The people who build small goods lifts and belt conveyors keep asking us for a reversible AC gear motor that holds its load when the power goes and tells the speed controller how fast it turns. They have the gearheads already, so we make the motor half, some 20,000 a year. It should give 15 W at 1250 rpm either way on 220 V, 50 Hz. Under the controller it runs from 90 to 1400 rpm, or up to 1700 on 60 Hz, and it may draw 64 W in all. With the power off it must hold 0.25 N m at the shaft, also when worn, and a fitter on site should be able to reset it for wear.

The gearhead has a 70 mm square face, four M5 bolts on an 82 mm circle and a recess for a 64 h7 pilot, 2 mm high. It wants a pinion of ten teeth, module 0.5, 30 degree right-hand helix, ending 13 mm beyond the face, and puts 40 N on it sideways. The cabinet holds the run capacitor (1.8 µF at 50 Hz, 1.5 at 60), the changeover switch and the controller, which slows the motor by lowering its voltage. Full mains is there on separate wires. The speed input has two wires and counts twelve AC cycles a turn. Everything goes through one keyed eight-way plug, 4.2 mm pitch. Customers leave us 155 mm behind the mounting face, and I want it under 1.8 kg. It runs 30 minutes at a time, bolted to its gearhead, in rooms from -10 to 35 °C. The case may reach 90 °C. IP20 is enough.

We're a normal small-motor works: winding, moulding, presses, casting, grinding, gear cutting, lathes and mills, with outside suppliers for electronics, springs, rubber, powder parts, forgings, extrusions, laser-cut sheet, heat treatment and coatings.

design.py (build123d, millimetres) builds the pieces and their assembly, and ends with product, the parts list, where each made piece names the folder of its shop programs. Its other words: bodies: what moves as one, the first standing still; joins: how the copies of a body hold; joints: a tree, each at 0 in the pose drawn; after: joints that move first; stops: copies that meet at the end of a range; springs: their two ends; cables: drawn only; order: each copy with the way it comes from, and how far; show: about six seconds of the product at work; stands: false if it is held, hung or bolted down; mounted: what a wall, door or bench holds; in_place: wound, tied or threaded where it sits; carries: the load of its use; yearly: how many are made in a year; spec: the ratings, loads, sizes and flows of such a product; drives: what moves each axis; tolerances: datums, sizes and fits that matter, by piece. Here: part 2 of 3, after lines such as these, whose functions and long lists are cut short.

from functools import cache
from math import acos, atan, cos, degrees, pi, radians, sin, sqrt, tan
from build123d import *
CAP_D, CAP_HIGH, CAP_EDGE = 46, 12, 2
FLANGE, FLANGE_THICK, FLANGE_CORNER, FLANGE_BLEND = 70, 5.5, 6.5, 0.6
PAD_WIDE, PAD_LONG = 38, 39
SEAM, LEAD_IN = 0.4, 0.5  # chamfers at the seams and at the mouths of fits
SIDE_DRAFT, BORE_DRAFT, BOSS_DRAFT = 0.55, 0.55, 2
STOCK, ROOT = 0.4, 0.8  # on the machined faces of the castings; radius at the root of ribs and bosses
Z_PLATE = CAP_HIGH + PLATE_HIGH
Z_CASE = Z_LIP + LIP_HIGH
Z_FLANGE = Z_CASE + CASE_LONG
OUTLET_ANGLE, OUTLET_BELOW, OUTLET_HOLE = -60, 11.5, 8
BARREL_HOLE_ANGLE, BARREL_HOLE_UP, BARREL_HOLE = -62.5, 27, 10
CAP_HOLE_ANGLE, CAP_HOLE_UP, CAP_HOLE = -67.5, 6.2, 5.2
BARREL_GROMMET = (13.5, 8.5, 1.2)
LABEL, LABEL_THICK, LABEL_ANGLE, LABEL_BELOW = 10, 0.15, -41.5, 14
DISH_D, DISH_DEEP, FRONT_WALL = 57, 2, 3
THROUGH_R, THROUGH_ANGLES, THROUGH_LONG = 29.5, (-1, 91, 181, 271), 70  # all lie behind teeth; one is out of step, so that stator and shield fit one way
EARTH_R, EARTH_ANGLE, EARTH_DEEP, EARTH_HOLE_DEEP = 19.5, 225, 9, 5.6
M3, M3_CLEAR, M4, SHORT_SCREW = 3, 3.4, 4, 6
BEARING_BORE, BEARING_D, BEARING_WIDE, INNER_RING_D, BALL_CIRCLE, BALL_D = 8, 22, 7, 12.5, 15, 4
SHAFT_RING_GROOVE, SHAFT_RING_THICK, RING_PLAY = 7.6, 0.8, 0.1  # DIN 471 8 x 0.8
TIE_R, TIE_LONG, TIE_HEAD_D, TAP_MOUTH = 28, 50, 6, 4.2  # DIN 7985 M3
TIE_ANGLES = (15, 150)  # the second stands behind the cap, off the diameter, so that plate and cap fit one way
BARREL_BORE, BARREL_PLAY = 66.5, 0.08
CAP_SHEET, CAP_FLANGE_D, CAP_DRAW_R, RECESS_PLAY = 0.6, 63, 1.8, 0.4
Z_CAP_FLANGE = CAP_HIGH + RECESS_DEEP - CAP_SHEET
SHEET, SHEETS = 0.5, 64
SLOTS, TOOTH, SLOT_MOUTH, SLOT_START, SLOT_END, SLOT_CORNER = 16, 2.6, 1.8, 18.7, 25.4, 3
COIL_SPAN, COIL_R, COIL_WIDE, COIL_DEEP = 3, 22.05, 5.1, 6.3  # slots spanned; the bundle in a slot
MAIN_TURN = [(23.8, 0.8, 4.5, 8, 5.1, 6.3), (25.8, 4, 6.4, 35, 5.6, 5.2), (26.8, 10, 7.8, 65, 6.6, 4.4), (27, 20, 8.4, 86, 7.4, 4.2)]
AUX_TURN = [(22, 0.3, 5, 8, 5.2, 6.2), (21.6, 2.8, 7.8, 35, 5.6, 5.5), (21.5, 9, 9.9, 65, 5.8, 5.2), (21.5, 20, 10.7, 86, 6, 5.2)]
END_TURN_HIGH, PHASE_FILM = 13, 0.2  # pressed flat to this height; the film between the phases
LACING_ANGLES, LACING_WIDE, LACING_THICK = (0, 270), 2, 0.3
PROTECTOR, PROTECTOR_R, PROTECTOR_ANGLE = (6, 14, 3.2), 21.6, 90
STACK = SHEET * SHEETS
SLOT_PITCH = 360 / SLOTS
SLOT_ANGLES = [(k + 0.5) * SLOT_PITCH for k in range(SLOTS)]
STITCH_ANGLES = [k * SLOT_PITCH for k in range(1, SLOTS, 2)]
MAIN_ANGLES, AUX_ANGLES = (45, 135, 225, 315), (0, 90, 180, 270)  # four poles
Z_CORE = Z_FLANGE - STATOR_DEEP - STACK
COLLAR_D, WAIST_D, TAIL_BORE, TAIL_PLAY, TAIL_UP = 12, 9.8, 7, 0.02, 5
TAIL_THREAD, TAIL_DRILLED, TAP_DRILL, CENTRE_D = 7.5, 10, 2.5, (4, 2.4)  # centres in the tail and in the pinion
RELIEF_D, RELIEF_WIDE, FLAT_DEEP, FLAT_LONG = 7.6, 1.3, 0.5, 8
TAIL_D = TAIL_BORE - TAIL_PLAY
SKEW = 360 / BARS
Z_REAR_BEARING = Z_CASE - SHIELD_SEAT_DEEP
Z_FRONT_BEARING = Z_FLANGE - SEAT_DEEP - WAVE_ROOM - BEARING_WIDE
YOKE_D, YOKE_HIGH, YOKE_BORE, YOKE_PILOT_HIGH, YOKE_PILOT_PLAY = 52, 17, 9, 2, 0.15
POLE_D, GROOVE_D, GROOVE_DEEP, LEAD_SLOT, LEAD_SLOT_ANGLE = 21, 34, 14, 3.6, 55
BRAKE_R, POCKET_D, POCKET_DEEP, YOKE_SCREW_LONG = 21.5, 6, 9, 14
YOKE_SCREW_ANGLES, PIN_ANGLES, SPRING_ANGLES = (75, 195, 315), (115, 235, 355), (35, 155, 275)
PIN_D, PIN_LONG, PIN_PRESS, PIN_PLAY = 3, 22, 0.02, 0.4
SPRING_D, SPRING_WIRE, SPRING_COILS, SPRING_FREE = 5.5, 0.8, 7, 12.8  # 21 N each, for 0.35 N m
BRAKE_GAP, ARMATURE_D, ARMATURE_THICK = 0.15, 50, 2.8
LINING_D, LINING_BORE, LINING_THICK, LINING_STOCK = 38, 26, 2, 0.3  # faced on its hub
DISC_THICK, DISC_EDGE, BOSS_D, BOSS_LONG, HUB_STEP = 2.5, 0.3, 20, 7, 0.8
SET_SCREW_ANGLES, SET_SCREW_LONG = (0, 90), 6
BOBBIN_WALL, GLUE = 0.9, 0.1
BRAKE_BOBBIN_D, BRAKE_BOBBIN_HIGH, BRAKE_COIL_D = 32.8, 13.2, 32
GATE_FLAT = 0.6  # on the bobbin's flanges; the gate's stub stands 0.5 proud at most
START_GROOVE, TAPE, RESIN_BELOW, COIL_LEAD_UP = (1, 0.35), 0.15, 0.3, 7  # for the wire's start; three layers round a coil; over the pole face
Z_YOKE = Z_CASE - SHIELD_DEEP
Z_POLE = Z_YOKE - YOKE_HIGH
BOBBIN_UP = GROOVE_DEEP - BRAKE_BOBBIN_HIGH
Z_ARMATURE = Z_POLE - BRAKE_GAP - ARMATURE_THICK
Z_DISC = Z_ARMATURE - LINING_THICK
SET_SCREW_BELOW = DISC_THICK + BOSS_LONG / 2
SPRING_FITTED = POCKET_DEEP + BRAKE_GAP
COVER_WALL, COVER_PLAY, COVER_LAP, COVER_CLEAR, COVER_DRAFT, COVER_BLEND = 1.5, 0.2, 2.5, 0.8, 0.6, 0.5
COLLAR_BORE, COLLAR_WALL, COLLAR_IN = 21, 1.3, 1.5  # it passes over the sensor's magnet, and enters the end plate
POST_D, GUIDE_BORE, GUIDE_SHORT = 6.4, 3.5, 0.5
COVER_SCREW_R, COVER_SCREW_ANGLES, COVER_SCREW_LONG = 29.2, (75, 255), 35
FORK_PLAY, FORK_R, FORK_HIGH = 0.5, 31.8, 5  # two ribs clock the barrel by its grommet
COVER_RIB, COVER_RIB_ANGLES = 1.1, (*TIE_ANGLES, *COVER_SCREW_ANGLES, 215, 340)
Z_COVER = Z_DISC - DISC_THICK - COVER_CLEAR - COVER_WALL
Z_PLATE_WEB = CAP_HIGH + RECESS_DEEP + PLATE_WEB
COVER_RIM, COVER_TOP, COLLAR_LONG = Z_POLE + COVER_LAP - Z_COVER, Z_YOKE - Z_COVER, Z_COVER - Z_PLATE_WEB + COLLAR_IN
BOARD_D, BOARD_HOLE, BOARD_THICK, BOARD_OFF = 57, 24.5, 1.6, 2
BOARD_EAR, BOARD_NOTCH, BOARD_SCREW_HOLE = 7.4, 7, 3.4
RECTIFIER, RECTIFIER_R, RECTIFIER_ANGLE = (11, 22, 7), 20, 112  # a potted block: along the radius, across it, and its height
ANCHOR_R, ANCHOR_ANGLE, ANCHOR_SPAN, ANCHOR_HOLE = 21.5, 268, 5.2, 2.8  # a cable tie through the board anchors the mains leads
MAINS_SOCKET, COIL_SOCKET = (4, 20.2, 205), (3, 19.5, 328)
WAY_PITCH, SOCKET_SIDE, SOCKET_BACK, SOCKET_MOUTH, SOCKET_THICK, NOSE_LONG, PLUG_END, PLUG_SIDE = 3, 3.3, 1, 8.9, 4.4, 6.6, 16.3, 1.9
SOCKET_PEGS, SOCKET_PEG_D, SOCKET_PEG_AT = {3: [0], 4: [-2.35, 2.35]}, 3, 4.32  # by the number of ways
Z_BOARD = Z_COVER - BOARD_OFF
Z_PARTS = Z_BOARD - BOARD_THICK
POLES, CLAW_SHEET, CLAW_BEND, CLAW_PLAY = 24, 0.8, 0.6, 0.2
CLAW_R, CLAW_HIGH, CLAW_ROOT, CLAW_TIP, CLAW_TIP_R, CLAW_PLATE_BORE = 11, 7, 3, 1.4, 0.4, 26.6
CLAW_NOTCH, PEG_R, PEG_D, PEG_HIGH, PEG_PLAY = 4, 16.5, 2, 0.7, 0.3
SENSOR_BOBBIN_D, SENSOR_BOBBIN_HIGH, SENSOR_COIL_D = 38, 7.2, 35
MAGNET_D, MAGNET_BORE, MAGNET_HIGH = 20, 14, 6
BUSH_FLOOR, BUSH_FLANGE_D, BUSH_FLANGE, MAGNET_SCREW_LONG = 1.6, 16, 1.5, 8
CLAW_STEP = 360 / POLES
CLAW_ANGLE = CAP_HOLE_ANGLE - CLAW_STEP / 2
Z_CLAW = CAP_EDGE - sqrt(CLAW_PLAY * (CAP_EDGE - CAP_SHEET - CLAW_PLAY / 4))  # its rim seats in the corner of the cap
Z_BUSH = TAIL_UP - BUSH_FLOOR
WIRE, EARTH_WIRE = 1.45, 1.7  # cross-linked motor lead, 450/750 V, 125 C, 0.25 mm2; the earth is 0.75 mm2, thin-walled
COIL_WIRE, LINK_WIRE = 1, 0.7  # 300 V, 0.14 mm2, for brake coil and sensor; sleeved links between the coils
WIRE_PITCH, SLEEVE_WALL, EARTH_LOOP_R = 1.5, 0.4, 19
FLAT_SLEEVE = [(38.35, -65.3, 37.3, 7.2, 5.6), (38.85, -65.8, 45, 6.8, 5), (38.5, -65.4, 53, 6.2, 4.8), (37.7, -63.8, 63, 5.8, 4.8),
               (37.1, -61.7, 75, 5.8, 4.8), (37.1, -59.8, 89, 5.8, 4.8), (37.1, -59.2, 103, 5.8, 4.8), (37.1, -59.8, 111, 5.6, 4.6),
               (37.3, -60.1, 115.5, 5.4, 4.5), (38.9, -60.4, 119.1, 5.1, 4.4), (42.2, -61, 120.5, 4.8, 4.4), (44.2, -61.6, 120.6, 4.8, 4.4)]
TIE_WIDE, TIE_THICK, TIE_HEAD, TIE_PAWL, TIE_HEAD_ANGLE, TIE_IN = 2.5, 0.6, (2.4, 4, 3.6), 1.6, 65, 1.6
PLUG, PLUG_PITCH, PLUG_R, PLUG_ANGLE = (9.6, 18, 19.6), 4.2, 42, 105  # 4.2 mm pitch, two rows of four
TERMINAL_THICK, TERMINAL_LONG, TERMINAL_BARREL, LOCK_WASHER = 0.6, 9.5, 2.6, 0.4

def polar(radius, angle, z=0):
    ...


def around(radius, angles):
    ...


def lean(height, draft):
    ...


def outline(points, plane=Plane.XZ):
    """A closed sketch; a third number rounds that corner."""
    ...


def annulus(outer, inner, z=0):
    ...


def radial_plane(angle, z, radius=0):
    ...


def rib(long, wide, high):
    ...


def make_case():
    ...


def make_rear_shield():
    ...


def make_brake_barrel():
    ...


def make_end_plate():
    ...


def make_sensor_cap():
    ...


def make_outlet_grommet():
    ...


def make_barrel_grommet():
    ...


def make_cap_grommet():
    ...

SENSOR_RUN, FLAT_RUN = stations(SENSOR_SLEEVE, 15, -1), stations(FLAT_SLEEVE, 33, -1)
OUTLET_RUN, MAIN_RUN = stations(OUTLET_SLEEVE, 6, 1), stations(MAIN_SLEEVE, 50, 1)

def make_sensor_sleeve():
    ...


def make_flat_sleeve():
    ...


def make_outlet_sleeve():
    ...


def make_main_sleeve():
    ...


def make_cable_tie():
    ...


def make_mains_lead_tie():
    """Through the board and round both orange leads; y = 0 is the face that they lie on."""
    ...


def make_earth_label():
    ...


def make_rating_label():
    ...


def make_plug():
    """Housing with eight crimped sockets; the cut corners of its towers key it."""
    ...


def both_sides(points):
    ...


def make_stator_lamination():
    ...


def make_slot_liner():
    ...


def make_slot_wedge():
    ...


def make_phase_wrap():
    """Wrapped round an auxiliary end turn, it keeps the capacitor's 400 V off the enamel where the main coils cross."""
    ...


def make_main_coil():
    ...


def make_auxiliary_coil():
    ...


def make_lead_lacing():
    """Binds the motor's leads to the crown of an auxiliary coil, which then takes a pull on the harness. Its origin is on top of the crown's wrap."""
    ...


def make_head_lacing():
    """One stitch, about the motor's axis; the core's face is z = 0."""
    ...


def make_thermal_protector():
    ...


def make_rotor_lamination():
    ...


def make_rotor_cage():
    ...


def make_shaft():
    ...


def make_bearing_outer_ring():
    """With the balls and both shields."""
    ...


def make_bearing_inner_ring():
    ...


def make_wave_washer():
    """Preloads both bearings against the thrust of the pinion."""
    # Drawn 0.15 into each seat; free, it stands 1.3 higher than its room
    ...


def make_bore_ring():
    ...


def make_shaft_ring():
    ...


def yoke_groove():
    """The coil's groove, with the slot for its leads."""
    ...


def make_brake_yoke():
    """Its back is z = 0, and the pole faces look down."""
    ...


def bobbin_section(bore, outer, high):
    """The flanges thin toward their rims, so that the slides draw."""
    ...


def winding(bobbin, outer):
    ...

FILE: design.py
BRAKE_BOBBIN = bobbin_section(POLE_D + 5 * GLUE, BRAKE_BOBBIN_D, BRAKE_BOBBIN_HIGH)


def make_brake_bobbin():
    with BuildPart() as bobbin:
        revolve(outline(BRAKE_BOBBIN), Axis.Z)
        # The wire's start comes out in this groove, under tape and clear of the layers
        (rim, _), (tube, root, corner) = BRAKE_BOBBIN[2:4]
        wide, deep = START_GROOVE
        extrude(outline([(tube + corner, root - deep), (rim + 1, BOBBIN_WALL - deep - 0.02), (rim + 1, root + 0.1), (tube + corner, root + 0.1)]), amount=wide / 2, both=True, mode=Mode.SUBTRACT)
        # The gate is trimmed along a flat on both flanges, so that its stub stays inside the rim and clear of the yoke
        split(bisect_by=Plane.ZX.offset(rim - GATE_FLAT), keep=Keep.BOTTOM)
    return bobbin.part


def make_brake_coil():
    return winding(BRAKE_BOBBIN, BRAKE_COIL_D)


def coil_tape(bobbin, outer):
    """It covers the winding, and holds the leads where the wire's ends are soldered to them."""
    (_, low, _), (_, high, _) = bobbin[3:5]
    with BuildPart() as tape:
        extrude(annulus(outer + 2 * TAPE, outer, low), amount=high - low)
    return tape.part


def make_brake_coil_tape():
    return coil_tape(BRAKE_BOBBIN, BRAKE_COIL_D)


def make_brake_coil_potting():
    """Fills groove and slot round the taped coil and its leads; the slot is taped shut while it cures. The pole face is z = 0."""
    # The resin that runs in along the bobbin's flats, round the gate's stub, is left off
    with BuildPart() as resin:
        with BuildSketch(Plane.XY.offset(RESIN_BELOW)):
            add(yoke_groove())
            Circle(YOKE_D / 2, mode=Mode.INTERSECT)
        extrude(amount=GROOVE_DEEP - RESIN_BELOW)
        rim, taped, high = BRAKE_BOBBIN_D / 2, BRAKE_COIL_D / 2 + TAPE, BRAKE_BOBBIN_HIGH
        wound = [(0, 0), (rim, 0), (rim, BOBBIN_WALL), (taped, BOBBIN_WALL + 0.01), (taped, high - BOBBIN_WALL - 0.01), (rim, high - BOBBIN_WALL), (rim, high), (0, high)]
        revolve(Pos(0, 0, BOBBIN_UP) * outline(wound), Axis.Z, mode=Mode.SUBTRACT)
        with BuildSketch(radial_plane(LEAD_SLOT_ANGLE, COIL_LEAD_UP)):
            with GridLocations(WIRE_PITCH, 0, 2, 1):
                Circle(COIL_WIRE / 2)
        extrude(amount=YOKE_D, mode=Mode.SUBTRACT)
    return resin.part


def make_guide_pin():
    with BuildPart() as pin:
        Cylinder(PIN_D / 2, PIN_LONG, align=(Align.CENTER, Align.CENTER, Align.MIN))
        chamfer(pin.edges().filter_by(GeomType.CIRCLE), 0.3)
    return pin.part


def make_brake_spring():
    with BuildPart() as spring:
        extrude(annulus(SPRING_D, SPRING_D - 2 * SPRING_WIRE), amount=SPRING_FITTED)
    return spring.part


def pin_notch():
    half = (PIN_D + PIN_PLAY) / 2
    return both_sides([(ARMATURE_D / 2 + 2, half), (BRAKE_R - half - 0.2, half, 1.5)])


def make_armature():
    with BuildPart() as armature:
        with BuildSketch():
            add(annulus(ARMATURE_D, YOKE_BORE))
            with Locations(around(0, PIN_ANGLES)):
                add(outline(pin_notch(), Plane.XY), mode=Mode.SUBTRACT)
        extrude(amount=ARMATURE_THICK)
    return armature.part


def make_brake_hub():
    """The lining lies on z = 0, round a step that centres it."""
    bore, disc, boss, step = TAIL_BORE / 2, LINING_D / 2, BOSS_D / 2, LINING_BORE / 2 - GLUE
    end = -DISC_THICK - BOSS_LONG
    with BuildPart() as hub:
        revolve(outline([(bore, HUB_STEP - LEAD_IN), (bore + LEAD_IN, HUB_STEP), (step, HUB_STEP), (step, 0), (disc, 0), (disc, DISC_EDGE - DISC_THICK), (disc - DISC_EDGE, -DISC_THICK),
                         (boss, -DISC_THICK), (boss, end + LEAD_IN), (boss - LEAD_IN, end), (bore, end)]), Axis.Z)
        for angle in SET_SCREW_ANGLES:
            with BuildSketch(radial_plane(angle, -SET_SCREW_BELOW)):
                Circle(M4 / 2)
            extrude(amount=boss, mode=Mode.SUBTRACT)
    return hub.part


def make_brake_lining(thick=LINING_THICK):
    side = lean(thick, 1.5)
    with BuildPart() as lining:
        revolve(outline([(LINING_BORE / 2, 0), (LINING_D / 2, 0), (LINING_D / 2 - side, thick), (LINING_BORE / 2 + side, thick)]), Axis.Z)
    return lining.part


def guide_section(wide):
    """Round about a tie screw, and straight on toward the motor's axis."""
    with BuildSketch() as section:
        with Locations(around(TIE_R - wide / 2, TIE_ANGLES)):
            SlotOverall(2 * wide, wide)
    return section.sketch


def make_brake_cover():
    """The outside of its floor is z = 0; the mould parts at the rim of the cup, and all tapers from there."""
    rim, top, end = COVER_RIM, COVER_TOP, -COLLAR_LONG
    inside = lambda z: YOKE_D / 2 + COVER_PLAY + lean(z - rim, COVER_DRAFT)
    bore = lambda z: COLLAR_BORE / 2 + lean(z - end, COVER_DRAFT)
    parting, tube_long = Plane.XY.offset(rim), Z_COVER - Z_PLATE_WEB - GUIDE_SHORT
    with BuildPart() as cover:
        # Posts for its own screws, from the board to the shield
        with BuildSketch(parting, mode=Mode.PRIVATE) as posts:
            with Locations(around(COVER_SCREW_R, COVER_SCREW_ANGLES)):
                Circle(POST_D / 2)
        # Fork for the barrel's grommet
        with BuildSketch(parting, mode=Mode.PRIVATE) as fork:
            with Locations(around(FORK_R - 4, [BARREL_HOLE_ANGLE])):
                with GridLocations(0, BARREL_GROMMET[0] + FORK_PLAY + COVER_WALL, 1, 2):
                    RectangleRounded(8, COVER_WALL, 0.5)
        # The cup, into which posts, fork and the channels of the tie screws blend
        guides, skin = guide_section(POST_D), inside(rim) + COVER_WALL
        with BuildSketch(parting) as cup:
            Circle(skin)
            add([posts.sketch_local, fork.sketch_local, guides])
            fillet([v for v in cup.vertices() if abs(Vector(v).length - skin) < 0.01 and abs(v.Y) > 0.01], COVER_BLEND)
        extrude(amount=-rim)
        draft(cover.faces().filter_by(Plane.XY, reverse=True), parting, -COVER_DRAFT)
        for sketch, up in ((posts.sketch, top - rim), (fork.sketch, FORK_HIGH), (parting * guides, top - rim - GUIDE_SHORT)):
            extrude(sketch, amount=up, taper=COVER_DRAFT)
        # Collar, feet for the board, and tubes that lead the tie screws on from the end plate
        revolve(outline([(0, end), (bore(end) + COLLAR_WALL - 0.4, end), (bore(end) + COLLAR_WALL, end + 0.4), (bore(0) + COLLAR_WALL, 0, COVER_BLEND),
                         (bore(0) + COLLAR_WALL + 1, 0), (bore(0) + COLLAR_WALL + 1, 1), (0, 1)]), Axis.Z)
        for radius, angles, long in ((COVER_SCREW_R, COVER_SCREW_ANGLES, BOARD_OFF), (TIE_R, TIE_ANGLES, tube_long)):
            with BuildSketch():
                with Locations(around(radius, angles)):
                    Circle(POST_D / 2 - lean(rim, COVER_DRAFT) - 0.05)
            extrude(amount=-long, taper=COVER_DRAFT)
        # Ribs above the board
        with Locations(around((COLLAR_BORE + YOKE_D) / 4 + 0.5, COVER_RIB_ANGLES)):
            add(rib((YOKE_D - COLLAR_BORE) / 2 + 1, COVER_RIB, BOARD_OFF), rotation=(180, 0, 0))
        # Room for yoke, disc and hub
        revolve(outline([(0, end), (bore(end), end), (bore(COVER_WALL), COVER_WALL, 0.8), (inside(COVER_WALL), COVER_WALL, 0.6), (inside(top), top), (0, top)]), Axis.Z, mode=Mode.SUBTRACT)
        # Ways for the screws
        extrude(Plane.XY.offset(COVER_WALL) * guide_section(GUIDE_BORE), amount=top, taper=-COVER_DRAFT, mode=Mode.SUBTRACT)
        with BuildSketch(Plane.XY.offset(COVER_WALL)):
            with Locations(around(TIE_R, TIE_ANGLES)):
                Circle(M3_CLEAR / 2)
        extrude(amount=-COVER_WALL - tube_long, taper=-1, mode=Mode.SUBTRACT)
        with BuildSketch(parting) as holes:
            with Locations(around(COVER_SCREW_R, COVER_SCREW_ANGLES)):
                Circle(M3_CLEAR / 2)
        for amount in (top - rim, -rim - BOARD_OFF):
            extrude(holes.sketch, amount=amount, taper=-COVER_DRAFT, mode=Mode.SUBTRACT)
    return cover.part


def on_board(radius, angles):
    """The board lies face down, so that its own angles run the other way."""
    return around(radius, [-a for a in angles])


def board_outline():
    with BuildSketch() as plan:
        Circle(BOARD_D / 2)
        with Locations(on_board(COVER_SCREW_R, COVER_SCREW_ANGLES)):
            Circle(BOARD_EAR / 2)
        with Locations(on_board(TIE_R, TIE_ANGLES)):
            Circle(BOARD_NOTCH / 2, mode=Mode.SUBTRACT)
        fillet([v for v in plan.vertices() if abs(Vector(v).length - BOARD_D / 2) < 0.01 and abs(v.Y) > 0.01], 1)
        Circle(BOARD_HOLE / 2, mode=Mode.SUBTRACT)
    return plan.sketch


def make_rectifier_board():
    with BuildPart() as board:
        with BuildSketch():
            add(board_outline())
            with Locations(on_board(COVER_SCREW_R, COVER_SCREW_ANGLES)):
                Circle(BOARD_SCREW_HOLE / 2, mode=Mode.SUBTRACT)
            with Locations(on_board(ANCHOR_R, [ANCHOR_ANGLE])):
                with GridLocations(ANCHOR_SPAN, 0, 2, 1):
                    Circle(ANCHOR_HOLE / 2, mode=Mode.SUBTRACT)
            for socket in (MAINS_SOCKET, COIL_SOCKET):
                with Locations([(p.X, -p.Y) for p in map(socket_plane(socket).from_local_coords, socket_pegs(socket))]):
                    Circle(SOCKET_PEG_D / 2, mode=Mode.SUBTRACT)
        extrude(amount=BOARD_THICK)
    return board.part


def make_brake_rectifier():
    """It hangs from the board. After half a second it halves the coil's voltage, so that a cold coil takes 3 W and not 11."""
    with BuildPart() as block:
        Box(*RECTIFIER, align=(Align.CENTER, Align.CENTER, Align.MAX))
    return block.part


def socket_plane(socket):
    """At the middle of its row of pins: y toward its mouth, z away from the board."""
    _, radius, angle = socket
    return Plane(polar(radius, angle, Z_PARTS) - polar((PLUG_END + SOCKET_BACK) / 2, angle + 90), x_dir=polar(-1, angle), z_dir=(0, 0, -1))


def half_row(socket):
    return (socket[0] - 1) * WAY_PITCH / 2


def socket_pegs(socket):
    return [(x, SOCKET_PEG_AT, 0) for x in SOCKET_PEGS[socket[0]]]


def keyed_nose(socket, play):
    """The plug's section; its cut corners key it."""
    x, low, high = half_row(socket) + 1.4 + play, 0.8 - play, SOCKET_THICK - 0.8 + play
    return outline([(-x, low), (x, low), (x, high - 0.8), (x - 0.8, high), (0.8 - x, high), (-x, high - 0.8)], Plane.XZ.offset(-SOCKET_MOUTH))


def board_socket(socket):
    with BuildPart() as header:
        with Locations((0, -SOCKET_BACK)):
            Box(2 * (half_row(socket) + SOCKET_SIDE), SOCKET_BACK + SOCKET_MOUTH, SOCKET_THICK, align=(Align.CENTER, Align.MIN, Align.MIN))
        extrude(keyed_nose(socket, 0.05), amount=NOSE_LONG, dir=(0, -1, 0), mode=Mode.SUBTRACT)
        # Pegs in the board take the push of the plug
        with Locations(socket_pegs(socket)):
            Cylinder(SOCKET_PEG_D / 2 - 0.1, BOARD_THICK + 1, align=(Align.CENTER, Align.CENTER, Align.MAX))
        # Catch
        extrude(outline([(SOCKET_MOUTH, SOCKET_THICK), (SOCKET_MOUTH - 2, SOCKET_THICK + 0.7), (SOCKET_MOUTH - 2.5, SOCKET_THICK + 0.7), (SOCKET_MOUTH - 2.5, SOCKET_THICK)], Plane.YZ), amount=1, both=True)
    return header.part


def board_plug(socket):
    y, z = SOCKET_MOUTH, SOCKET_THICK
    with BuildPart() as plug:
        with Locations((0, y, 0.2)):
            Box(2 * (half_row(socket) + PLUG_SIDE), PLUG_END - y, z - 0.2, align=(Align.CENTER, Align.MIN, Align.MIN))
        extrude(keyed_nose(socket, 0), amount=NOSE_LONG - 0.1, dir=(0, -1, 0))
        with BuildSketch(Plane.XZ.offset(-PLUG_END)):
            with Locations((0, z / 2)):
                with GridLocations(WAY_PITCH, 0, socket[0], 1):
                    Rectangle(2, 2)
        extrude(amount=3, mode=Mode.SUBTRACT)
        # Latch
        extrude(outline([(y + 4, z), (y + 4, z + 1), (PLUG_END, z + 1), (PLUG_END, z + 2), (y - 4.5, z + 2), (y - 4.5, z + 1), (y - 3.3, z + 0.1), (y - 2.55, z + 0.1), (y - 2.55, z + 1),
                         (y + 3, z + 1), (y + 3, z)], Plane.YZ), amount=1.8, both=True)
    return plug.part


def make_mains_socket():
    return board_socket(MAINS_SOCKET)


def make_mains_plug():
    return board_plug(MAINS_SOCKET)


def make_coil_socket():
    return board_socket(COIL_SOCKET)


def make_coil_plug():
    return board_plug(COIL_SOCKET)


# ---- Tachogenerator ----
CLAW_PLATE_D = CAP_D - 2 * CAP_SHEET - CLAW_PLAY
CLAW_BEND_R = CLAW_R + CLAW_SHEET + CLAW_BEND  # where the bends begin
SENSOR_BOBBIN = bobbin_section(2 * CLAW_BEND_R + 3 * GLUE, SENSOR_BOBBIN_D, SENSOR_BOBBIN_HIGH)
PEG_ANGLES = (90, 270)


def lead_notch():
    return both_sides([(CAP_D / 2 + 1, CLAW_NOTCH / 2), (SENSOR_BOBBIN_D / 2, CLAW_NOTCH / 2, 1)])


def make_claw_plate():
    """Twelve claws; the second plate is the same piece, turned over and on by one pole."""
    top = CLAW_SHEET + CLAW_BEND
    with BuildPart() as claw:
        extrude(outline([(CLAW_PLATE_BORE / 2 + 1, 0), (CLAW_R, 0, top), (CLAW_R, CLAW_HIGH), (CLAW_R + CLAW_SHEET, CLAW_HIGH), (CLAW_R + CLAW_SHEET, CLAW_SHEET, CLAW_BEND),
                         (CLAW_PLATE_BORE / 2 + 1, CLAW_SHEET)]), amount=CLAW_ROOT / 2, both=True)
        extrude(outline([(-CLAW_ROOT / 2, 0), (CLAW_ROOT / 2, 0), (CLAW_ROOT / 2, top), (CLAW_TIP / 2, CLAW_HIGH, CLAW_TIP_R), (-CLAW_TIP / 2, CLAW_HIGH, CLAW_TIP_R), (-CLAW_ROOT / 2, top)], Plane.YZ),
                amount=CAP_D, both=True, mode=Mode.INTERSECT)
    with BuildPart() as plate:
        with BuildSketch():
            add(annulus(CLAW_PLATE_D, CLAW_PLATE_BORE))
            with Locations(around(PEG_R, PEG_ANGLES)):
                Circle((PEG_D + PEG_PLAY) / 2, mode=Mode.SUBTRACT)
            with Locations(around(0, [CLAW_STEP / 2])):
                add(outline(lead_notch(), Plane.XY), mode=Mode.SUBTRACT)
        extrude(amount=CLAW_SHEET)
        with PolarLocations(0, POLES // 2):
            add(claw.part)
    return plate.part


def make_sensor_bobbin():
    with BuildPart() as bobbin:
        revolve(outline(SENSOR_BOBBIN), Axis.Z)
        # Pegs set the two claw plates one pole apart
        for z, amount, turn in ((0, -PEG_HIGH, 0), (SENSOR_BOBBIN_HIGH, PEG_HIGH, CLAW_STEP)):
            with BuildSketch(Plane.XY.offset(z)):
                with Locations(around(PEG_R, [a + turn for a in PEG_ANGLES])):
                    Circle(PEG_D / 2)
            extrude(amount=amount, taper=3)
    return bobbin.part


def make_sensor_coil():
    return winding(SENSOR_BOBBIN, SENSOR_COIL_D)


def make_sensor_coil_tape():
    return coil_tape(SENSOR_BOBBIN, SENSOR_COIL_D)


def make_magnet_bush():
    skin, bore, top = (MAGNET_BORE - GLUE) / 2, TAIL_BORE / 2, MAGNET_HIGH + BUSH_FLANGE
    with BuildPart() as bush:
        revolve(outline([(M3_CLEAR / 2, 0), (skin - 0.3, 0), (skin, 0.3), (skin, MAGNET_HIGH), (BUSH_FLANGE_D / 2, MAGNET_HIGH), (BUSH_FLANGE_D / 2, top), (bore + 0.3, top),
                         (bore, top - 0.3), (bore, BUSH_FLOOR), (M3_CLEAR / 2, BUSH_FLOOR)]), Axis.Z)
    return bush.part


def make_sensor_magnet():
    with BuildPart() as magnet:
        extrude(annulus(MAGNET_D, MAGNET_BORE), amount=MAGNET_HIGH)
        chamfer(magnet.edges().filter_by(GeomType.CIRCLE), 0.3)
    return magnet.part


# ---- Fasteners (bought) ----
def hex_socket(across, z):
    with BuildSketch(Plane.XY.offset(z)) as socket:
        RegularPolygon(across / 2, 6, major_radius=False)
    return socket.sketch


def screw(head, long):
    """M3, with its head's outline from the bearing face up."""
    with BuildPart() as blank:
        revolve(outline([(0, -long), (M3 / 2 - 0.35, -long), (M3 / 2, 0.35 - long), (M3 / 2, 0), *head, (0, head[-1][1])]), Axis.Z)
    return blank.part


def make_pan_screw(long, head=5.6):
    with BuildPart() as pan:
        add(screw([(head / 2, 0), (head / 2, 1.9, 1), (1.6, 2.4)], long))
        for plane in (Plane.XZ, Plane.YZ):
            extrude(outline([(-1.6, 2.4), (1.6, 2.4), (0.5, 0.7), (-0.5, 0.7)], plane), amount=0.3, both=True, mode=Mode.SUBTRACT)
    return pan.part


def make_cap_screw(long):
    with BuildPart() as cap:
        add(screw([(2.75, 0), (2.75, 2.7), (2.5, 3)], long))
        extrude(hex_socket(2.5, 3), amount=-1.65, mode=Mode.SUBTRACT)
    return cap.part


def make_magnet_screw():
    with BuildPart() as button:
        add(screw([(2.85, 0), (2.85, 0.3), (2.2, 1.15, 2), (1.25, 1.65)], MAGNET_SCREW_LONG))
        extrude(hex_socket(2, 1.65), amount=-1.1, mode=Mode.SUBTRACT)
    return button.part


def make_set_screw():
    with BuildPart() as grub:
        revolve(outline([(0, 0), (M4 / 2, 0), (M4 / 2, 0.5 - SET_SCREW_LONG), (M4 / 2 - 0.5, -SET_SCREW_LONG), (0, -SET_SCREW_LONG)]), Axis.Z)
        extrude(hex_socket(2, 0), amount=-2, mode=Mode.SUBTRACT)
    return grub.part


def make_lock_washer():
    with BuildPart() as washer:
        with BuildSketch():
            add(annulus(6, 3.2))
            with PolarLocations(3, 8):
                Rectangle(1.3, 0.8, mode=Mode.SUBTRACT)
        extrude(amount=LOCK_WASHER)
    return washer.part


def make_earth_terminal():
    with BuildPart() as terminal:
        with BuildSketch():
            Circle(2.8)
            Rectangle(TERMINAL_LONG - 2, 2, align=(Align.MIN, Align.CENTER))
            Circle(1.6, mode=Mode.SUBTRACT)
        extrude(amount=TERMINAL_THICK)
        with BuildSketch(Plane.YZ.offset(TERMINAL_LONG)):
            with Locations((0, TERMINAL_BARREL / 2 - 0.2)):
                Circle(TERMINAL_BARREL / 2)
        extrude(amount=-4.5)
    return terminal.part


# ---- Wiring ----
Z_OUTLET, Z_BARREL_HOLE = Z_FLANGE - OUTLET_BELOW, Z_PLATE + BARREL_HOLE_UP
Z_FRONT_TURNS, Z_REAR_TURNS = Z_CORE + STACK + END_TURN_HIGH + PHASE_FILM, Z_CORE - END_TURN_HIGH - PHASE_FILM
Z_TERMINAL = Z_FLANGE - EARTH_DEEP - LOCK_WASHER - TERMINAL_THICK
TERMINAL = Plane(polar(EARTH_R, EARTH_ANGLE, Z_TERMINAL), x_dir=polar(1, EARTH_ANGLE - 90), z_dir=(0, 0, 1))
PROTECTOR_AT = Plane(polar(PROTECTOR_R, PROTECTOR_ANGLE, Z_FRONT_TURNS), x_dir=polar(1, PROTECTOR_ANGLE), z_dir=(0, 0, 1))
ANCHOR = Plane(polar(ANCHOR_R, ANCHOR_ANGLE, Z_PARTS), x_dir=polar(1, ANCHOR_ANGLE), z_dir=polar(1, ANCHOR_ANGLE + 90))
SIDE = WIRE_PITCH / 2
Z_OVER_STITCH, Z_EARTH_LOOP = Z_FRONT_TURNS + LACING_THICK + WIRE / 2 + 0.1, Z_FLANGE - DISH_DEEP - FRONT_WALL - EARTH_WIRE


def point(at, way):
    return ["frame", [round(v, 2) for v in at], [round(v, 3) for v in way.normalized()]]


def via(radius, angle, z, way, aside=0):
    """A point of a lead; way: outward, anticlockwise and upward."""
    return point(polar(radius, angle, z) + polar(aside, angle + 90), polar(way[0], angle, way[2]) + polar(way[1], angle + 90))


def on(plane, at, way):
    return point(plane.from_local_coords(at), plane.from_local_coords(way) - plane.origin)


def inside(run, across, out):
    return [on(plane, (across, out, 0), (0, 0, 1)) for plane, _, _ in run]


def to_plug(column, row):
    """Through the main sleeve, in which the bundle of eight makes a quarter turn, and down to its socket."""
    places = [Vector(column * SIDE, row * SIDE).rotate(Axis.Z, 90 * min(max((k - 4) / 8, 0), 1)) for k in range(len(MAIN_RUN))]
    line = [plane.from_local_coords(at) for (plane, _, _), at in zip(MAIN_RUN, places)]
    last = len(line) - 1
    found = [point(line[k], line[k + 1] - line[k - 1] if k < last else MAIN_RUN[k][0].z_dir) for k in (*range(2 if row > 0 else 3, 5), *range(5, last + 1, 2))]
    socket = places[-1] * (PLUG_PITCH / WIRE_PITCH)
    return found + [via(PLUG_R + socket.Y, PLUG_ANGLE, PLUG[2] - 3.9, (0, 0, -1), socket.X)]


def laced(angle, side, way):
    return via(AUX_R + side * SIDE, angle, Z_FRONT_TURNS + WIRE / 2, (0, way, 0))


def motor_lead(finish, start, column, level, d=WIRE):
    return {"d": d, "finish": finish, "through": start + inside(OUTLET_RUN, column * SIDE, level * SIDE) + to_plug(column, level + 2)}


def plugged(socket, column, way):
    """Straight into an outer way of its plug (way -1), or out of it (way 1); column 1 is the one further from the axis."""
    return [on(socket_plane(socket), (-column * half_row(socket), y, SOCKET_THICK / 2), (0, way, 0)) for y in (PLUG_END - 2.9, PLUG_END)][::way]


def brake_lead(column):
    """From its plug, under the tie, round the board's edge and up the outside of the cover to the grommet."""
    angle, z, bend = FLAT_SLEEVE[1][1], Z_BARREL_HOLE - 1.2, 5.1
    return {"d": WIRE, "finish": "orange plastic", "through": [
        *plugged(MAINS_SOCKET, column, 1),
        on(ANCHOR, (column * SIDE, WIRE / 2, 0.6), (0, 0, 1)),
        via(25.2 + column * 0.4, angle - 7 - column * 1.2, Z_PARTS - 3.2, (0.8, 0.6, 0)),
        via(BOARD_D / 2 + 1.4, angle, Z_BOARD, (0, 0, 1), -column * SIDE),
        via(BOARD_D / 2 + 0.3, angle, z - bend, (0, 0, 1), -column * SIDE),
        via(BARREL_BORE / 2, angle, z, (1, 0, 0), -column * SIDE),
        via(BARREL_BORE / 2 + bend - 0.4, angle, z + bend, (0, 0, 1), -column * SIDE),
        *inside(FLAT_RUN[6:-1:2], column * SIDE, -SIDE), *to_plug(-column, -1)]}


def sensor_lead(column):
    return {"d": COIL_WIRE, "finish": "yellow plastic", "through": [
        via(SENSOR_COIL_D / 2, CAP_HOLE_ANGLE, CAP_HOLE_UP, (1, 0, 0), column * SIDE), *inside(SENSOR_RUN, -column * SIDE, 0),
        *inside(FLAT_RUN[4:-1:2], -column * SIDE, SIDE), *to_plug(column, -3)]}


def coil_lead(column):
    """Out of the resin, down the outside of the cover, and round the board's edge to its plug."""
    z, r, bend = Z_POLE + COIL_LEAD_UP, BOARD_D / 2 + 1, 3.5
    return {"d": COIL_WIRE, "finish": "white plastic", "through": [
        *(via(out, LEAD_SLOT_ANGLE, z, (1, 0, 0), -column * SIDE) for out in (BRAKE_COIL_D / 2, YOKE_D / 2)),
        *(via(r, LEAD_SLOT_ANGLE, level, (0, 0, -1), -column * SIDE) for level in (z - bend, Z_PARTS)),
        via(24.5 + column * 0.5, LEAD_SLOT_ANGLE - 10 - column * 1.5, Z_PARTS - 4.5, (-0.7, -0.7, 0)),
        via(COIL_SOCKET[1] + 1 + column * 1.5, TIE_ANGLES[0], Z_PARTS - 3, (0, -1, 0)),
        *plugged(COIL_SOCKET, column, -1)]}


def link(*through):
    return {"d": LINK_WIRE, "finish": "white plastic", "through": list(through)}


MAIN_R, AUX_R = MAIN_TURN[-1][0], AUX_TURN[-1][0]
MAIN_LOW = END_TURN_HIGH + PHASE_FILM - MAIN_TURN[-1][2] - MAIN_TURN[-1][4] / 2  # the main coils' crowns lie this much lower

if __name__ == "__main__":
    stator_sheet, rotor_sheet, liner, wedge = make_stator_lamination(), make_rotor_lamination(), make_slot_liner(), make_slot_wedge()
    main_coil, auxiliary_coil, claw_plate = make_main_coil(), make_auxiliary_coil(), make_claw_plate()
    outer_ring, inner_ring, guide_pin, brake_spring = make_bearing_outer_ring(), make_bearing_inner_ring(), make_guide_pin(), make_brake_spring()
    through_screw, tie_screw, short_screw = make_pan_screw(THROUGH_LONG), make_pan_screw(TIE_LONG, TIE_HEAD_D), make_pan_screw(SHORT_SCREW)
    yoke_screw, cover_screw, set_screw, lock_washer = make_cap_screw(YOKE_SCREW_LONG), make_cap_screw(COVER_SCREW_LONG), make_set_screw(), make_lock_washer()
    lacing, stitch, phase_wrap = make_lead_lacing(), make_head_lacing(), make_phase_wrap()
    core_middle, upward = Pos(0, 0, Z_CORE + STACK / 2), Rot(180, 0, 0)

    assembly = Compound(children=[
        Pos(0, 0, Z_FLANGE) * make_case(),  # Case-1
        Pos(0, 0, Z_CASE) * make_rear_shield(),  # Rear shield-1
        Pos(0, 0, Z_PLATE) * make_brake_barrel(),  # Brake barrel-1
        Pos(0, 0, Z_PLATE) * make_end_plate(),  # End plate-1
        Location() * make_sensor_cap(),  # Sensor cap-1
        *[Pos(0, 0, Z_CORE + k * SHEET) * stator_sheet for k in range(SHEETS)],  # Stator lamination
        *[core_middle * place * liner for place in around(0, SLOT_ANGLES)],  # Slot liner
        *[core_middle * place * wedge for place in around(0, SLOT_ANGLES)],  # Slot wedge
        *[core_middle * place * main_coil for place in around(0, MAIN_ANGLES)],  # Main coil
        *[core_middle * place * auxiliary_coil for place in around(0, AUX_ANGLES)],  # Auxiliary coil
        *[core_middle * place * end * phase_wrap for end in (Rot(), upward) for place in around(0, AUX_ANGLES)],  # Phase wrap
        *[core_middle * place * end * Pos(0, 0, STACK / 2) * stitch for end in (Rot(), upward) for place in around(0, STITCH_ANGLES)],  # Head lacing
        *[Pos(0, 0, Z_FRONT_TURNS) * place * lacing for place in around(AUX_R, LACING_ANGLES)],  # Lead lacing
        PROTECTOR_AT.location * make_thermal_protector(),  # Thermal protector-1
        *[Pos(0, 0, Z_CORE + k * SHEET) * Rot(0, 0, SKEW * (k + 0.5) / SHEETS) * rotor_sheet for k in range(SHEETS)],  # Rotor lamination
        Pos(0, 0, Z_CORE) * make_rotor_cage(),  # Rotor cage-1
        Pos(0, 0, TAIL_UP) * make_shaft(),  # Pinion shaft-1
        *[Pos(0, 0, z) * outer_ring for z in (Z_FRONT_BEARING, Z_REAR_BEARING)],  # Bearing outer ring
        *[Pos(0, 0, z) * inner_ring for z in (Z_FRONT_BEARING, Z_REAR_BEARING)],  # Bearing inner ring
        Pos(0, 0, Z_FRONT_BEARING + BEARING_WIDE) * make_wave_washer(),  # Wave washer-1
        Pos(0, 0, Z_REAR_BEARING + BEARING_WIDE) * make_bore_ring(),  # Bore retaining ring-1
        Pos(0, 0, Z_REAR_BEARING - SHAFT_RING_THICK) * make_shaft_ring(),  # Shaft retaining ring-1
        Pos(0, 0, Z_YOKE) * make_brake_yoke(),  # Brake yoke-1
        Pos(0, 0, Z_POLE + BOBBIN_UP) * Rot(0, 0, LEAD_SLOT_ANGLE) * make_brake_bobbin(),  # Brake bobbin-1
        Pos(0, 0, Z_POLE + BOBBIN_UP) * make_brake_coil(),  # Brake coil-1
        Pos(0, 0, Z_POLE + BOBBIN_UP) * make_brake_coil_tape(),  # Brake coil tape-1
        Pos(0, 0, Z_POLE) * make_brake_coil_potting(),  # Brake coil potting-1
        *[Pos(0, 0, Z_YOKE - PIN_LONG) * place * guide_pin for place in around(BRAKE_R, PIN_ANGLES)],  # Guide pin
        *[Pos(0, 0, Z_POLE - BRAKE_GAP) * place * brake_spring for place in around(BRAKE_R, SPRING_ANGLES)],  # Brake spring
        Pos(0, 0, Z_ARMATURE) * make_armature(),  # Brake armature-1
        Pos(0, 0, Z_DISC) * make_brake_lining(),  # Brake lining-1
        Pos(0, 0, Z_DISC) * make_brake_hub(),  # Brake hub-1
        Pos(0, 0, Z_COVER) * make_brake_cover(),  # Brake cover-1
        Pos(0, 0, Z_BOARD) * upward * make_rectifier_board(),  # Rectifier board-1
        Pos(0, 0, Z_PARTS) * around(RECTIFIER_R, [RECTIFIER_ANGLE])[0] * make_brake_rectifier(),  # Brake rectifier-1
        socket_plane(MAINS_SOCKET).location * make_mains_socket(),  # Mains socket-1
        socket_plane(MAINS_SOCKET).location * make_mains_plug(),  # Mains plug-1
        socket_plane(COIL_SOCKET).location * make_coil_socket(),  # Coil socket-1
        socket_plane(COIL_SOCKET).location * make_coil_plug(),  # Coil plug-1
        ANCHOR.location * make_mains_lead_tie(),  # Mains lead tie-1
        Pos(0, 0, Z_CLAW) * Rot(0, 0, CLAW_ANGLE) * claw_plate,  # Claw plate-1
        Pos(0, 0, Z_CLAW + SENSOR_BOBBIN_HIGH + 2 * CLAW_SHEET) * Rot(0, 0, CLAW_ANGLE + CLAW_STEP) * upward * claw_plate,  # Claw plate-2
        Pos(0, 0, Z_CLAW + CLAW_SHEET) * Rot(0, 0, CLAW_ANGLE) * make_sensor_bobbin(),  # Sensor bobbin-1
        Pos(0, 0, Z_CLAW + CLAW_SHEET) * make_sensor_coil(),  # Sensor coil-1
        Pos(0, 0, Z_CLAW + CLAW_SHEET) * make_sensor_coil_tape(),  # Sensor coil tape-1
        Pos(0, 0, Z_BUSH) * make_magnet_bush(),  # Magnet bush-1
        Pos(0, 0, Z_BUSH) * make_sensor_magnet(),  # Sensor magnet-1
        *[Pos(0, 0, Z_YOKE) * place * upward * through_screw for place in around(THROUGH_R, THROUGH_ANGLES)],  # Through screw
        *[Pos(0, 0, Z_CAP_FLANGE - LOCK_WASHER) * place * upward * tie_screw for place in around(TIE_R, TIE_ANGLES)],  # Tie screw
        *[Pos(0, 0, Z_POLE + POCKET_DEEP) * place * upward * yoke_screw for place in around(BRAKE_R, YOKE_SCREW_ANGLES)],  # Yoke screw, thread lock
        *[radial_plane(a, Z_DISC - SET_SCREW_BELOW, TAIL_D / 2 - FLAT_DEEP + SET_SCREW_LONG).location * set_screw for a in SET_SCREW_ANGLES],  # Set screw, thread lock
        *[Pos(0, 0, Z_PARTS) * place * upward * cover_screw for place in around(COVER_SCREW_R, COVER_SCREW_ANGLES)],  # Cover screw, thread lock
        Pos(0, 0, Z_BUSH) * upward * make_magnet_screw(),  # Magnet screw, thread lock-1
        TERMINAL.location * upward * short_screw,  # Earth screw-1
        TERMINAL.location * make_earth_terminal(),  # Earth terminal-1
        TERMINAL.location * Pos(0, 0, TERMINAL_THICK) * lock_washer,  # Toothed washer-1
        Pos(polar(TIE_R, TIE_ANGLES[0], Z_CAP_FLANGE - LOCK_WASHER)) * lock_washer,  # Toothed washer-2
        Pos(polar(TIE_R, TIE_ANGLES[1], Z_CAP_FLANGE - LOCK_WASHER)) * lock_washer,  # Toothed washer-3
        Pos(0, 0, Z_OUTLET) * Rot(0, 0, OUTLET_ANGLE) * make_outlet_grommet(),  # Outlet grommet-1
        Pos(0, 0, Z_BARREL_HOLE) * Rot(0, 0, BARREL_HOLE_ANGLE) * make_barrel_grommet(),  # Barrel grommet-1
        Pos(0, 0, CAP_HOLE_UP) * Rot(0, 0, CAP_HOLE_ANGLE) * make_cap_grommet(),  # Cap grommet-1
        Location() * make_sensor_sleeve(),  # Sensor sleeve-1
        Location() * make_flat_sleeve(),  # Flat sleeve-1
        Location() * make_outlet_sleeve(),  # Outlet sleeve-1
        Location() * make_main_sleeve(),  # Main sleeve-1
        MAIN_RUN[0][0].offset(TIE_IN).location * make_cable_tie(),  # Cable tie-1
        around(PLUG_R, [PLUG_ANGLE])[0] * make_plug(),  # Plug-1
        Pos(0, 0, Z_FLANGE - LABEL_BELOW) * Rot(0, 0, LABEL_ANGLE) * make_earth_label(),  # Earth label-1
        Pos(FLANGE / 2, 0, Z_FLANGE + STOCK) * Rot(0, SIDE_DRAFT, 0) * Pos(0, 0, -STOCK - FLANGE_THICK - PAD_LONG / 2) * make_rating_label(),  # Rating label-1
    ])


def copies(name, count):
    return [f"{name}-{k + 1}" for k in range(count)]


def made(folder, material, finish, **more):
    return {"folder": folder, "material": material, "finish": finish, **more}


def bought(name, material, finish, grams, **more):
    return {"bought": name, "material": material, "finish": finish, "grams": grams, **more}


def thread(long, pitch):
    return [{"male": True, "d": M3, "pitch": pitch, "from": [0, 0, 0], "to": [0, 0, -long]}]


def forming_screw(long, grams):
    return bought(f"thread-forming pan head screw DIN 7500 C M3x{long}", "steel", "zinc steel", grams, threads=thread(long, -0.5))


def put(names, way, travel):
    return {"put": [names] if isinstance(names, str) else names, "from": list(way), "travel": travel}


def stacked(names):
    return [{"put": names[:1]}, *(put(name, UP, 2) for name in names[1:])]


UP, DOWN, BLACK = (0, 0, 1), (0, 0, -1), "#303534 paint"
STATOR_SHEETS, ROTOR_SHEETS = copies("Stator lamination", SHEETS), copies("Rotor lamination", SHEETS)
LINERS, WEDGES = copies("Slot liner", SLOTS), copies("Slot wedge", SLOTS)
COILS = copies("Main coil", 4) + copies("Auxiliary coil", 4)
WRAPS, STITCHES = copies("Phase wrap", 2 * len(AUX_ANGLES)), copies("Head lacing", 2 * len(STITCH_ANGLES))
COIL_SLOTS = [[int(a / SLOT_PITCH + side * COIL_SPAN / 2 + SLOTS) % SLOTS for side in (-1, 1)] for a in MAIN_ANGLES + AUX_ANGLES]

product = {
    "name": "Reversible AC motor 15 W with brake and tachogenerator, 70 mm frame",
    "yearly": 20000,
    "pieces": {
        # The turned faces of the housing are masked and stay bare, though the finish names only the paint
        "Case": made("case", "aluminium A380", BLACK),
        "Rear shield": made("rear_shield", "aluminium A380", BLACK),
        "Brake barrel": made("brake_barrel", "aluminium 6063-T6", BLACK),
        "End plate": made("end_plate", "aluminium A380", BLACK),
        "Sensor cap": made("sensor_cap", "steel DC01", BLACK),
        "Stator lamination": made("stator_lamination", "electrical steel M400-50A", "steel"),
        "Slot liner": made("slot_liner", "PET", "white plastic", flexible=True),
        "Slot wedge": made("slot_wedge", "PET", "white plastic", flexible=True),
        # Of all coils only the wire is bought; the maker winds them
        "Main coil": bought("enamelled copper wire 0.17 mm class B, 630 turns, winding 220 V", "copper", "copper", 19),
        "Auxiliary coil": bought("enamelled copper wire 0.17 mm class B, 630 turns, winding 220 V", "copper", "copper", 19),
        "Phase wrap": bought("polyester film and fleece laminate 0.2 mm, class B", "PET", "white plastic", 0.2, flexible=True),
        "Head lacing": bought("braided polyester lacing cord 1 mm, class B", "PET", "white plastic", 0.01, flexible=True),  # one cord runs on from stitch to stitch
        "Lead lacing": bought("braided polyester lacing tape 2 mm, class B", "PET", "white plastic", 0.02, flexible=True),
        "Thermal protector": bought("bimetal thermal protector 130 C, 250 V 2 A, self-resetting, sleeved", "steel", "white plastic", 1.5),
        "Rotor lamination": made("rotor_lamination", "electrical steel M400-50A", "steel"),  # from the middle of the stator's sheet, in the same die; drawn as skimmed
        "Rotor cage": made("rotor_cage", "aluminium A380", "aluminium"),  # bars and rings are sized for this alloy; the balancing dimples in the rings are left off
        "Pinion shaft": made("pinion_shaft", "steel C45", "steel", threads=[{"male": False, "d": M3, "pitch": 0.5, "from": [0, 0, 0], "to": [0, 0, TAIL_THREAD]}]),
        "Bearing outer ring": {"bought": "BEARING 608"},
        "Bearing inner ring": {"bought": "BEARING 608"},
        "Wave washer": bought("wave spring washer for bearing 608, 21.4 x 16.6 x 0.3, free height 2.8, 62 N at 1.6", "spring steel", "blackened steel", 0.35, flexible=True),
        "Bore retaining ring": bought("retaining ring DIN 472 22 x 1", "spring steel", "blackened steel", 1.1, flexible=True),
        "Shaft retaining ring": bought("retaining ring DIN 471 8 x 0.8", "spring steel", "blackened steel", 0.2, flexible=True),
        "Brake yoke": made("brake_yoke", "sintered steel", "blackened steel"),  # soft magnetic iron powder
        "Brake bobbin": made("brake_bobbin", "PBT-GF30 V0", "black plastic"),
        "Brake coil": bought("enamelled copper wire 0.063 mm, 7500 turns, brake coil 200 V DC 8 W", "copper", "copper", 18),
        "Brake coil tape": bought("polyester insulating tape 11 mm, class B, three layers", "PET", "yellow plastic", 0.2, flexible=True),
        "Brake coil potting": bought("epoxy potting resin, class B", "epoxy", "black plastic", 2.5),
        "Guide pin": {"bought": f"ISO2338 {PIN_D}x{PIN_LONG}"},
        "Brake spring": made("brake_spring", "spring steel", "steel"),
        "Brake armature": made("brake_armature", "steel DC01", "blackened steel"),  # phosphated, dry
        "Brake lining": made("brake_lining", "bakelite", "#5a4632 plastic"),  # resin-bonded friction compound
        "Brake hub": made("brake_hub", "free-cutting steel 11SMnPb30", "zinc steel"),
        "Brake cover": made("brake_cover", "PBT-GF30 V0", "black plastic"),
        "Rectifier board": made("rectifier_board", "FR4", "green plastic"),
        "Brake rectifier": bought("potted brake rectifier 22 x 11 x 7 to order, 220 V AC, full wave for 0.5 s, then half wave, with fuse and varistor, 105 C", "epoxy", "black plastic", 3),
        "Mains socket": bought("4-way right-angle board socket, 3 mm pitch, 600 V 5 A, 105 C", "PA6", "black plastic", 1),
        "Mains plug": bought("keyed 4-way latching plug, 3 mm pitch, 600 V 5 A, 105 C", "PA6", "black plastic", 0.8),
        "Coil socket": bought("3-way right-angle board socket, 3 mm pitch, 600 V 5 A, 105 C", "PA6", "black plastic", 0.8),
        "Coil plug": bought("keyed 3-way latching plug, 3 mm pitch, 600 V 5 A, 105 C", "PA6", "black plastic", 0.6),
        "Mains lead tie": bought("cable tie 2.5 mm", "PA6", "black plastic", 0.1, flexible=True),
        "Claw plate": made("claw_plate", "steel DC01", "zinc steel"),
        "Sensor bobbin": made("sensor_bobbin", "PBT-GF30", "white plastic"),
        "Sensor coil": bought("enamelled copper wire 0.05 mm, 4500 turns, tachogenerator coil", "copper", "copper", 8),
        "Sensor coil tape": bought("polyester insulating tape 5 mm, class B, three layers", "PET", "yellow plastic", 0.1, flexible=True),
        "Magnet bush": made("magnet_bush", "free-cutting steel 11SMnPb30", "zinc steel"),  # it grows with heat as the ferrite ring on it does
        "Sensor magnet": bought(f"ground ferrite ring magnet {MAGNET_D} x {MAGNET_BORE} x {MAGNET_HIGH}, {POLES} poles", "ferrite", "dark grey plastic", 4.7),
        "Through screw": forming_screw(THROUGH_LONG, 3.5),  # a motor through bolt: head and thread are the standard's, its length is to order
        "Tie screw": bought(f"pan head screw DIN 7985 M3x{TIE_LONG}", "steel", "blackened steel", 2.6, threads=thread(TIE_LONG, 0.5)),
        "Yoke screw, thread lock": {"bought": f"ISO4762 M3x{YOKE_SCREW_LONG}"},
        "Set screw, thread lock": {"bought": f"ISO4026 M4x{SET_SCREW_LONG}"},
        "Cover screw, thread lock": {"bought": f"ISO4762 M3x{COVER_SCREW_LONG}"},
        "Magnet screw, thread lock": {"bought": f"ISO7380 M3x{MAGNET_SCREW_LONG}"},
        "Earth screw": forming_screw(SHORT_SCREW, 0.7),
        "Earth terminal": bought("crimp ring terminal M3", "brass", "tin", 0.3),
        "Toothed washer": bought("toothed lock washer DIN 6797 A 3.2", "spring steel", "zinc steel", 0.05),
        "Outlet grommet": bought(f"rubber grommet for a {OUTLET_HOLE} mm hole", "rubber", "black rubber", 0.3),
        "Barrel grommet": bought(f"rubber grommet for a {BARREL_HOLE} mm hole", "rubber", "black rubber", 0.3),
        "Cap grommet": bought(f"rubber grommet for a {CAP_HOLE} mm hole", "rubber", "black rubber", 0.05),
        "Sensor sleeve": bought("soft PVC cable sleeve 3.4 x 0.4, 105 C", "PVC", "#262a2a plastic", 0.3, flexible=True),
        "Flat sleeve": bought("soft PVC cable sleeve 4.5 x 0.4, 105 C", "PVC", "#262a2a plastic", 0.7, flexible=True),
        "Outlet sleeve": bought("soft PVC cable sleeve 4 x 0.4, 105 C", "PVC", "#262a2a plastic", 0.1, flexible=True),
        "Main sleeve": bought("soft PVC cable sleeve 8 x 0.4, 105 C", "PVC", "#262a2a plastic", 2.5, flexible=True),
        "Cable tie": bought("cable tie 2.5 mm", "PA6", "black plastic", 0.1, flexible=True),
        "Plug": bought("keyed 8-way plug, 4.2 mm pitch, 600 V 6 A", "PA6", "white plastic", 3.5),
        "Earth label": bought("self-adhesive polyester label 10 x 10", "PET", "white plastic", 0.02),
        "Rating label": bought("self-adhesive polyester label 32 x 30", "PET", "#b9bcbc plastic", 0.2),
    },
    "bodies": {
        "frame": ["Case-1"],
        "rotor": ["Pinion shaft-1", "Rotor cage-1", *ROTOR_SHEETS, *copies("Bearing inner ring", 2), "Shaft retaining ring-1", "Brake hub-1", "Brake lining-1",
                  *copies("Set screw, thread lock", 2), "Magnet bush-1", "Sensor magnet-1", "Magnet screw, thread lock-1"],
        "armature": ["Brake armature-1"],
    },
    "joins": [
        *([a, b, "glue"] for a, b in zip(STATOR_SHEETS, STATOR_SHEETS[1:])),  # bonding varnish on the strip
        *([sheet, "Case-1", "press"] for sheet in STATOR_SHEETS),  # the through screws in its notches also key the stack
        *([film, STATOR_SHEETS[SHEETS // 2], "glue"] for film in LINERS),  # the wound stator is dipped and baked; the varnish holds each liner on all sheets
        *([wire, films[slot], "glue"] for wire, slots in zip(COILS, COIL_SLOTS) for slot in slots for films in (LINERS, WEDGES)),
        *([wrap, COILS[4 + k % 4], "glue"] for k, wrap in enumerate(WRAPS)),
        *([stitch, other, "tie"] for k, stitch in enumerate(STITCHES) for other in (COILS[k % 8 // 2], WRAPS[k // 8 * 4 + (k + 1) // 2 % 4])),
        ["Thermal protector-1", "Phase wrap-2", "glue"],  # tied on before it is varnished
        ["Lead lacing-1", "Auxiliary coil-1", "tie"],
        ["Lead lacing-2", "Auxiliary coil-4", "tie"],
        *(["Rotor cage-1", sheet, "overmould"] for sheet in ROTOR_SHEETS),
        *([sheet, "Pinion shaft-1", "press"] for sheet in ROTOR_SHEETS),  # on a knurl
        *([ring, "Pinion shaft-1", "press"] for ring in copies("Bearing inner ring", 2)),
        ["Bore retaining ring-1", "Rear shield-1", "snap"],
        ["Shaft retaining ring-1", "Pinion shaft-1", "snap"],
        *([pin, "Brake yoke-1", "press"] for pin in copies("Guide pin", 3)),
        ["Brake coil-1", "Brake bobbin-1", "linked"],
        ["Brake coil tape-1", "Brake coil-1", "glue"],
        *(["Brake coil potting-1", other, "glue"] for other in ("Brake yoke-1", "Brake bobbin-1", "Brake coil tape-1")),
        ["Brake bobbin-1", "Brake yoke-1", "glue"],
        ["Brake rectifier-1", "Rectifier board-1", "solder"],
        *([f"{lead} socket-1", "Rectifier board-1", "solder"] for lead in ("Mains", "Coil")),
        *([f"{lead} plug-1", f"{lead} socket-1", "snap"] for lead in ("Mains", "Coil")),
        ["Mains lead tie-1", "Rectifier board-1", "tie"],
        ["Brake lining-1", "Brake hub-1", "glue"],
        ["Sensor coil-1", "Sensor bobbin-1", "linked"],
        ["Sensor coil tape-1", "Sensor coil-1", "glue"],
        *([plate, other, "glue"] for plate in copies("Claw plate", 2) for other in ("Sensor bobbin-1", "Sensor cap-1")),  # bonded with epoxy
        ["Sensor magnet-1", "Magnet bush-1", "glue"],  # epoxy, on the bare seat
        ["Outlet grommet-1", "Case-1", "snap"],
        ["Barrel grommet-1", "Brake barrel-1", "snap"],
        ["Cap grommet-1", "Sensor cap-1", "snap"],
        ["Cable tie-1", "Main sleeve-1", "tie"],
        ["Earth label-1", "Case-1", "glue"],
        ["Rating label-1", "Case-1", "glue"],
    ],
    "joints": [
        # The gap as set; wear opens it to 0.3, and the hub is then set anew on its flats.
        # The brake coil works this slide, with 120 N (74 N when hot, worn and at low mains) against springs of 63 N; it is no axis of the controller
        {"name": "brake", "type": "slide", "on": "frame", "moves": "armature", "at": [0, 0, Z_ARMATURE], "axis": [0, 0, 1], "range": [0, BRAKE_GAP]},
        {"name": "shaft", "type": "hinge", "on": "frame", "moves": "rotor", "at": [0, 0, Z_FLANGE], "axis": [0, 0, 1], "after": {"brake": BRAKE_GAP}},
    ],
    "stops": [
        {"joint": "brake", "at": 0, "between": ["Brake armature-1", "Brake lining-1"]},
        {"joint": "brake", "at": BRAKE_GAP, "between": ["Brake armature-1", "Brake yoke-1"]},
    ],
    "springs": [{"copy": f"Brake spring-{k + 1}", "from": ["frame", list(polar(BRAKE_R, a, Z_POLE + POCKET_DEEP))], "to": ["armature", list(polar(BRAKE_R, a, Z_POLE - BRAKE_GAP))]}
                for k, a in enumerate(SPRING_ANGLES)],
    "drives": [
        {"joint": "shaft", "by": ["Main coil-1", "Rotor cage-1"], "rated": 0.115, "peak": 0.16, "speed": 1250 * 6, "brake": True},
    ],
    # Supply, all through the plug; fuse (T 2 A), capacitor (450 V; 1.8 uF at 50 Hz, 1.5 uF at 60 Hz), changeover switch and speed controller stand in the user's cabinet.
    # - 220 V AC, 0.25 A, from the speed controller: brown, through the protector to the common end of both windings;
    #   red to the main and black to the auxiliary winding, with the capacitor's 400 V between them. Each winding is four coils in series, wound in turn left and right.
    # - 220 V AC, 46 mA for half a second at each start and less after that, from ahead of the controller: two orange leads, tied to the board, to the rectifier's four-way socket (fuse, varistor, bridge with a timer).
    #   The stop switch is ganged, so that it cuts the motor and this rail together, and the springs apply the brake.
    #   A tripped protector cuts only the motor: the brake stays lifted, and the motor starts again when it has cooled.
    # - 200 V DC, 42 mA, for half a second at each start and then half of both, from the rectifier's three-way socket: two white leads to the brake coil. All four run outside the brake cover, away from the disc.
    # - Tachogenerator, 12 cycles a turn: two yellow leads to the controller's speed input.
    # - Protective earth: green and yellow, to a screw of its own in the case. It goes the long way round the bearing's hub, so that a pull reaches it last.
    #   Bare turned faces bond shield, barrel and end plate to it, and the toothed washers of the tie screws bond the cap.
    "cables": [
        motor_lead("brown plastic", [on(PROTECTOR_AT, (1.5, -PROTECTOR[1] / 2, PROTECTOR[2] / 2), (0, -1, 0)), via(23, 22.5, Z_OVER_STITCH, (0, -1, 0)), laced(0, 1, -1),
                                     via(22.3, -22.5, Z_OVER_STITCH, (0, -1, 0)), via(23.5, -48, Z_OUTLET + 0.2, (0.7, -1, -0.1))], 1, -1),
        motor_lead("red plastic", [via(MAIN_R, -135, Z_FRONT_TURNS - MAIN_LOW, (-0.2, 1, 0.6)), via(23.5, -112.5, Z_OVER_STITCH, (-0.2, 1, 0)), laced(270, 1, 1),
                                   via(24, -73, Z_OVER_STITCH + 0.7, (0.75, 1, 0.05))], -1, 1),
        motor_lead("black plastic", [via(AUX_R - SIDE, -108, Z_FRONT_TURNS - 0.3, (0, 1, 0.35)), laced(270, -1, 1), via(22.6, -70, Z_OVER_STITCH, (0.8, 1, -0.1))], -1, -1),
        motor_lead("#7fb800 plastic", [on(TERMINAL, (TERMINAL_LONG, 0, TERMINAL_BARREL / 2 - 0.2), (1, 0, 0)),
                                       *(via(EARTH_LOOP_R, a, Z_EARTH_LOOP, (0, -1, 0)) for a in (160, 115, 70, 25, -20)),
                                       via(21.5, -48, Z_OUTLET + 2.8, (0.7, -1, -0.35))], 1, 1, EARTH_WIRE),
        *(lead(column) for lead in (brake_lead, coil_lead, sensor_lead) for column in (-1, 1)),
        link(on(PROTECTOR_AT, (1.5, PROTECTOR[1] / 2, PROTECTOR[2] / 2), (0, 1, 0)), via(MAIN_R, 135, Z_FRONT_TURNS - MAIN_LOW, (0, 1, -1))),
        link(on(PROTECTOR_AT, (-1.5, PROTECTOR[1] / 2, PROTECTOR[2] / 2), (0, 1, 0)), via(AUX_R, 155, Z_FRONT_TURNS + 1.2, (0, 1, 0)), via(AUX_R, 175, Z_FRONT_TURNS - PHASE_FILM, (0, 1, -1))),
        *(link(via(MAIN_R, a + 10, Z_REAR_TURNS + MAIN_LOW, (0, 1, -1)), via(25.5, a + 45, Z_REAR_TURNS - 0.5, (0, 1, 0)), via(MAIN_R, a + 80, Z_REAR_TURNS + MAIN_LOW, (0, 1, 1)))
          for a in (225, 315, 45)),
        *(link(via(AUX_R, a + 8, Z_REAR_TURNS + PHASE_FILM, (0, 1, -0.6)), *(via(AUX_R, a + on_by, Z_REAR_TURNS - 0.8, (0, 1, 0)) for on_by in (22.5, 67.5)),
               via(AUX_R, a + 82, Z_REAR_TURNS + PHASE_FILM, (0, 1, 0.6))) for a in (270, 0, 90)),
    ],
    "order": [
        {"put": ["Case-1"]},
        put("Toothed washer-1", DOWN, 70), put("Earth terminal-1", DOWN, 70), put("Earth screw-1", DOWN, 70),
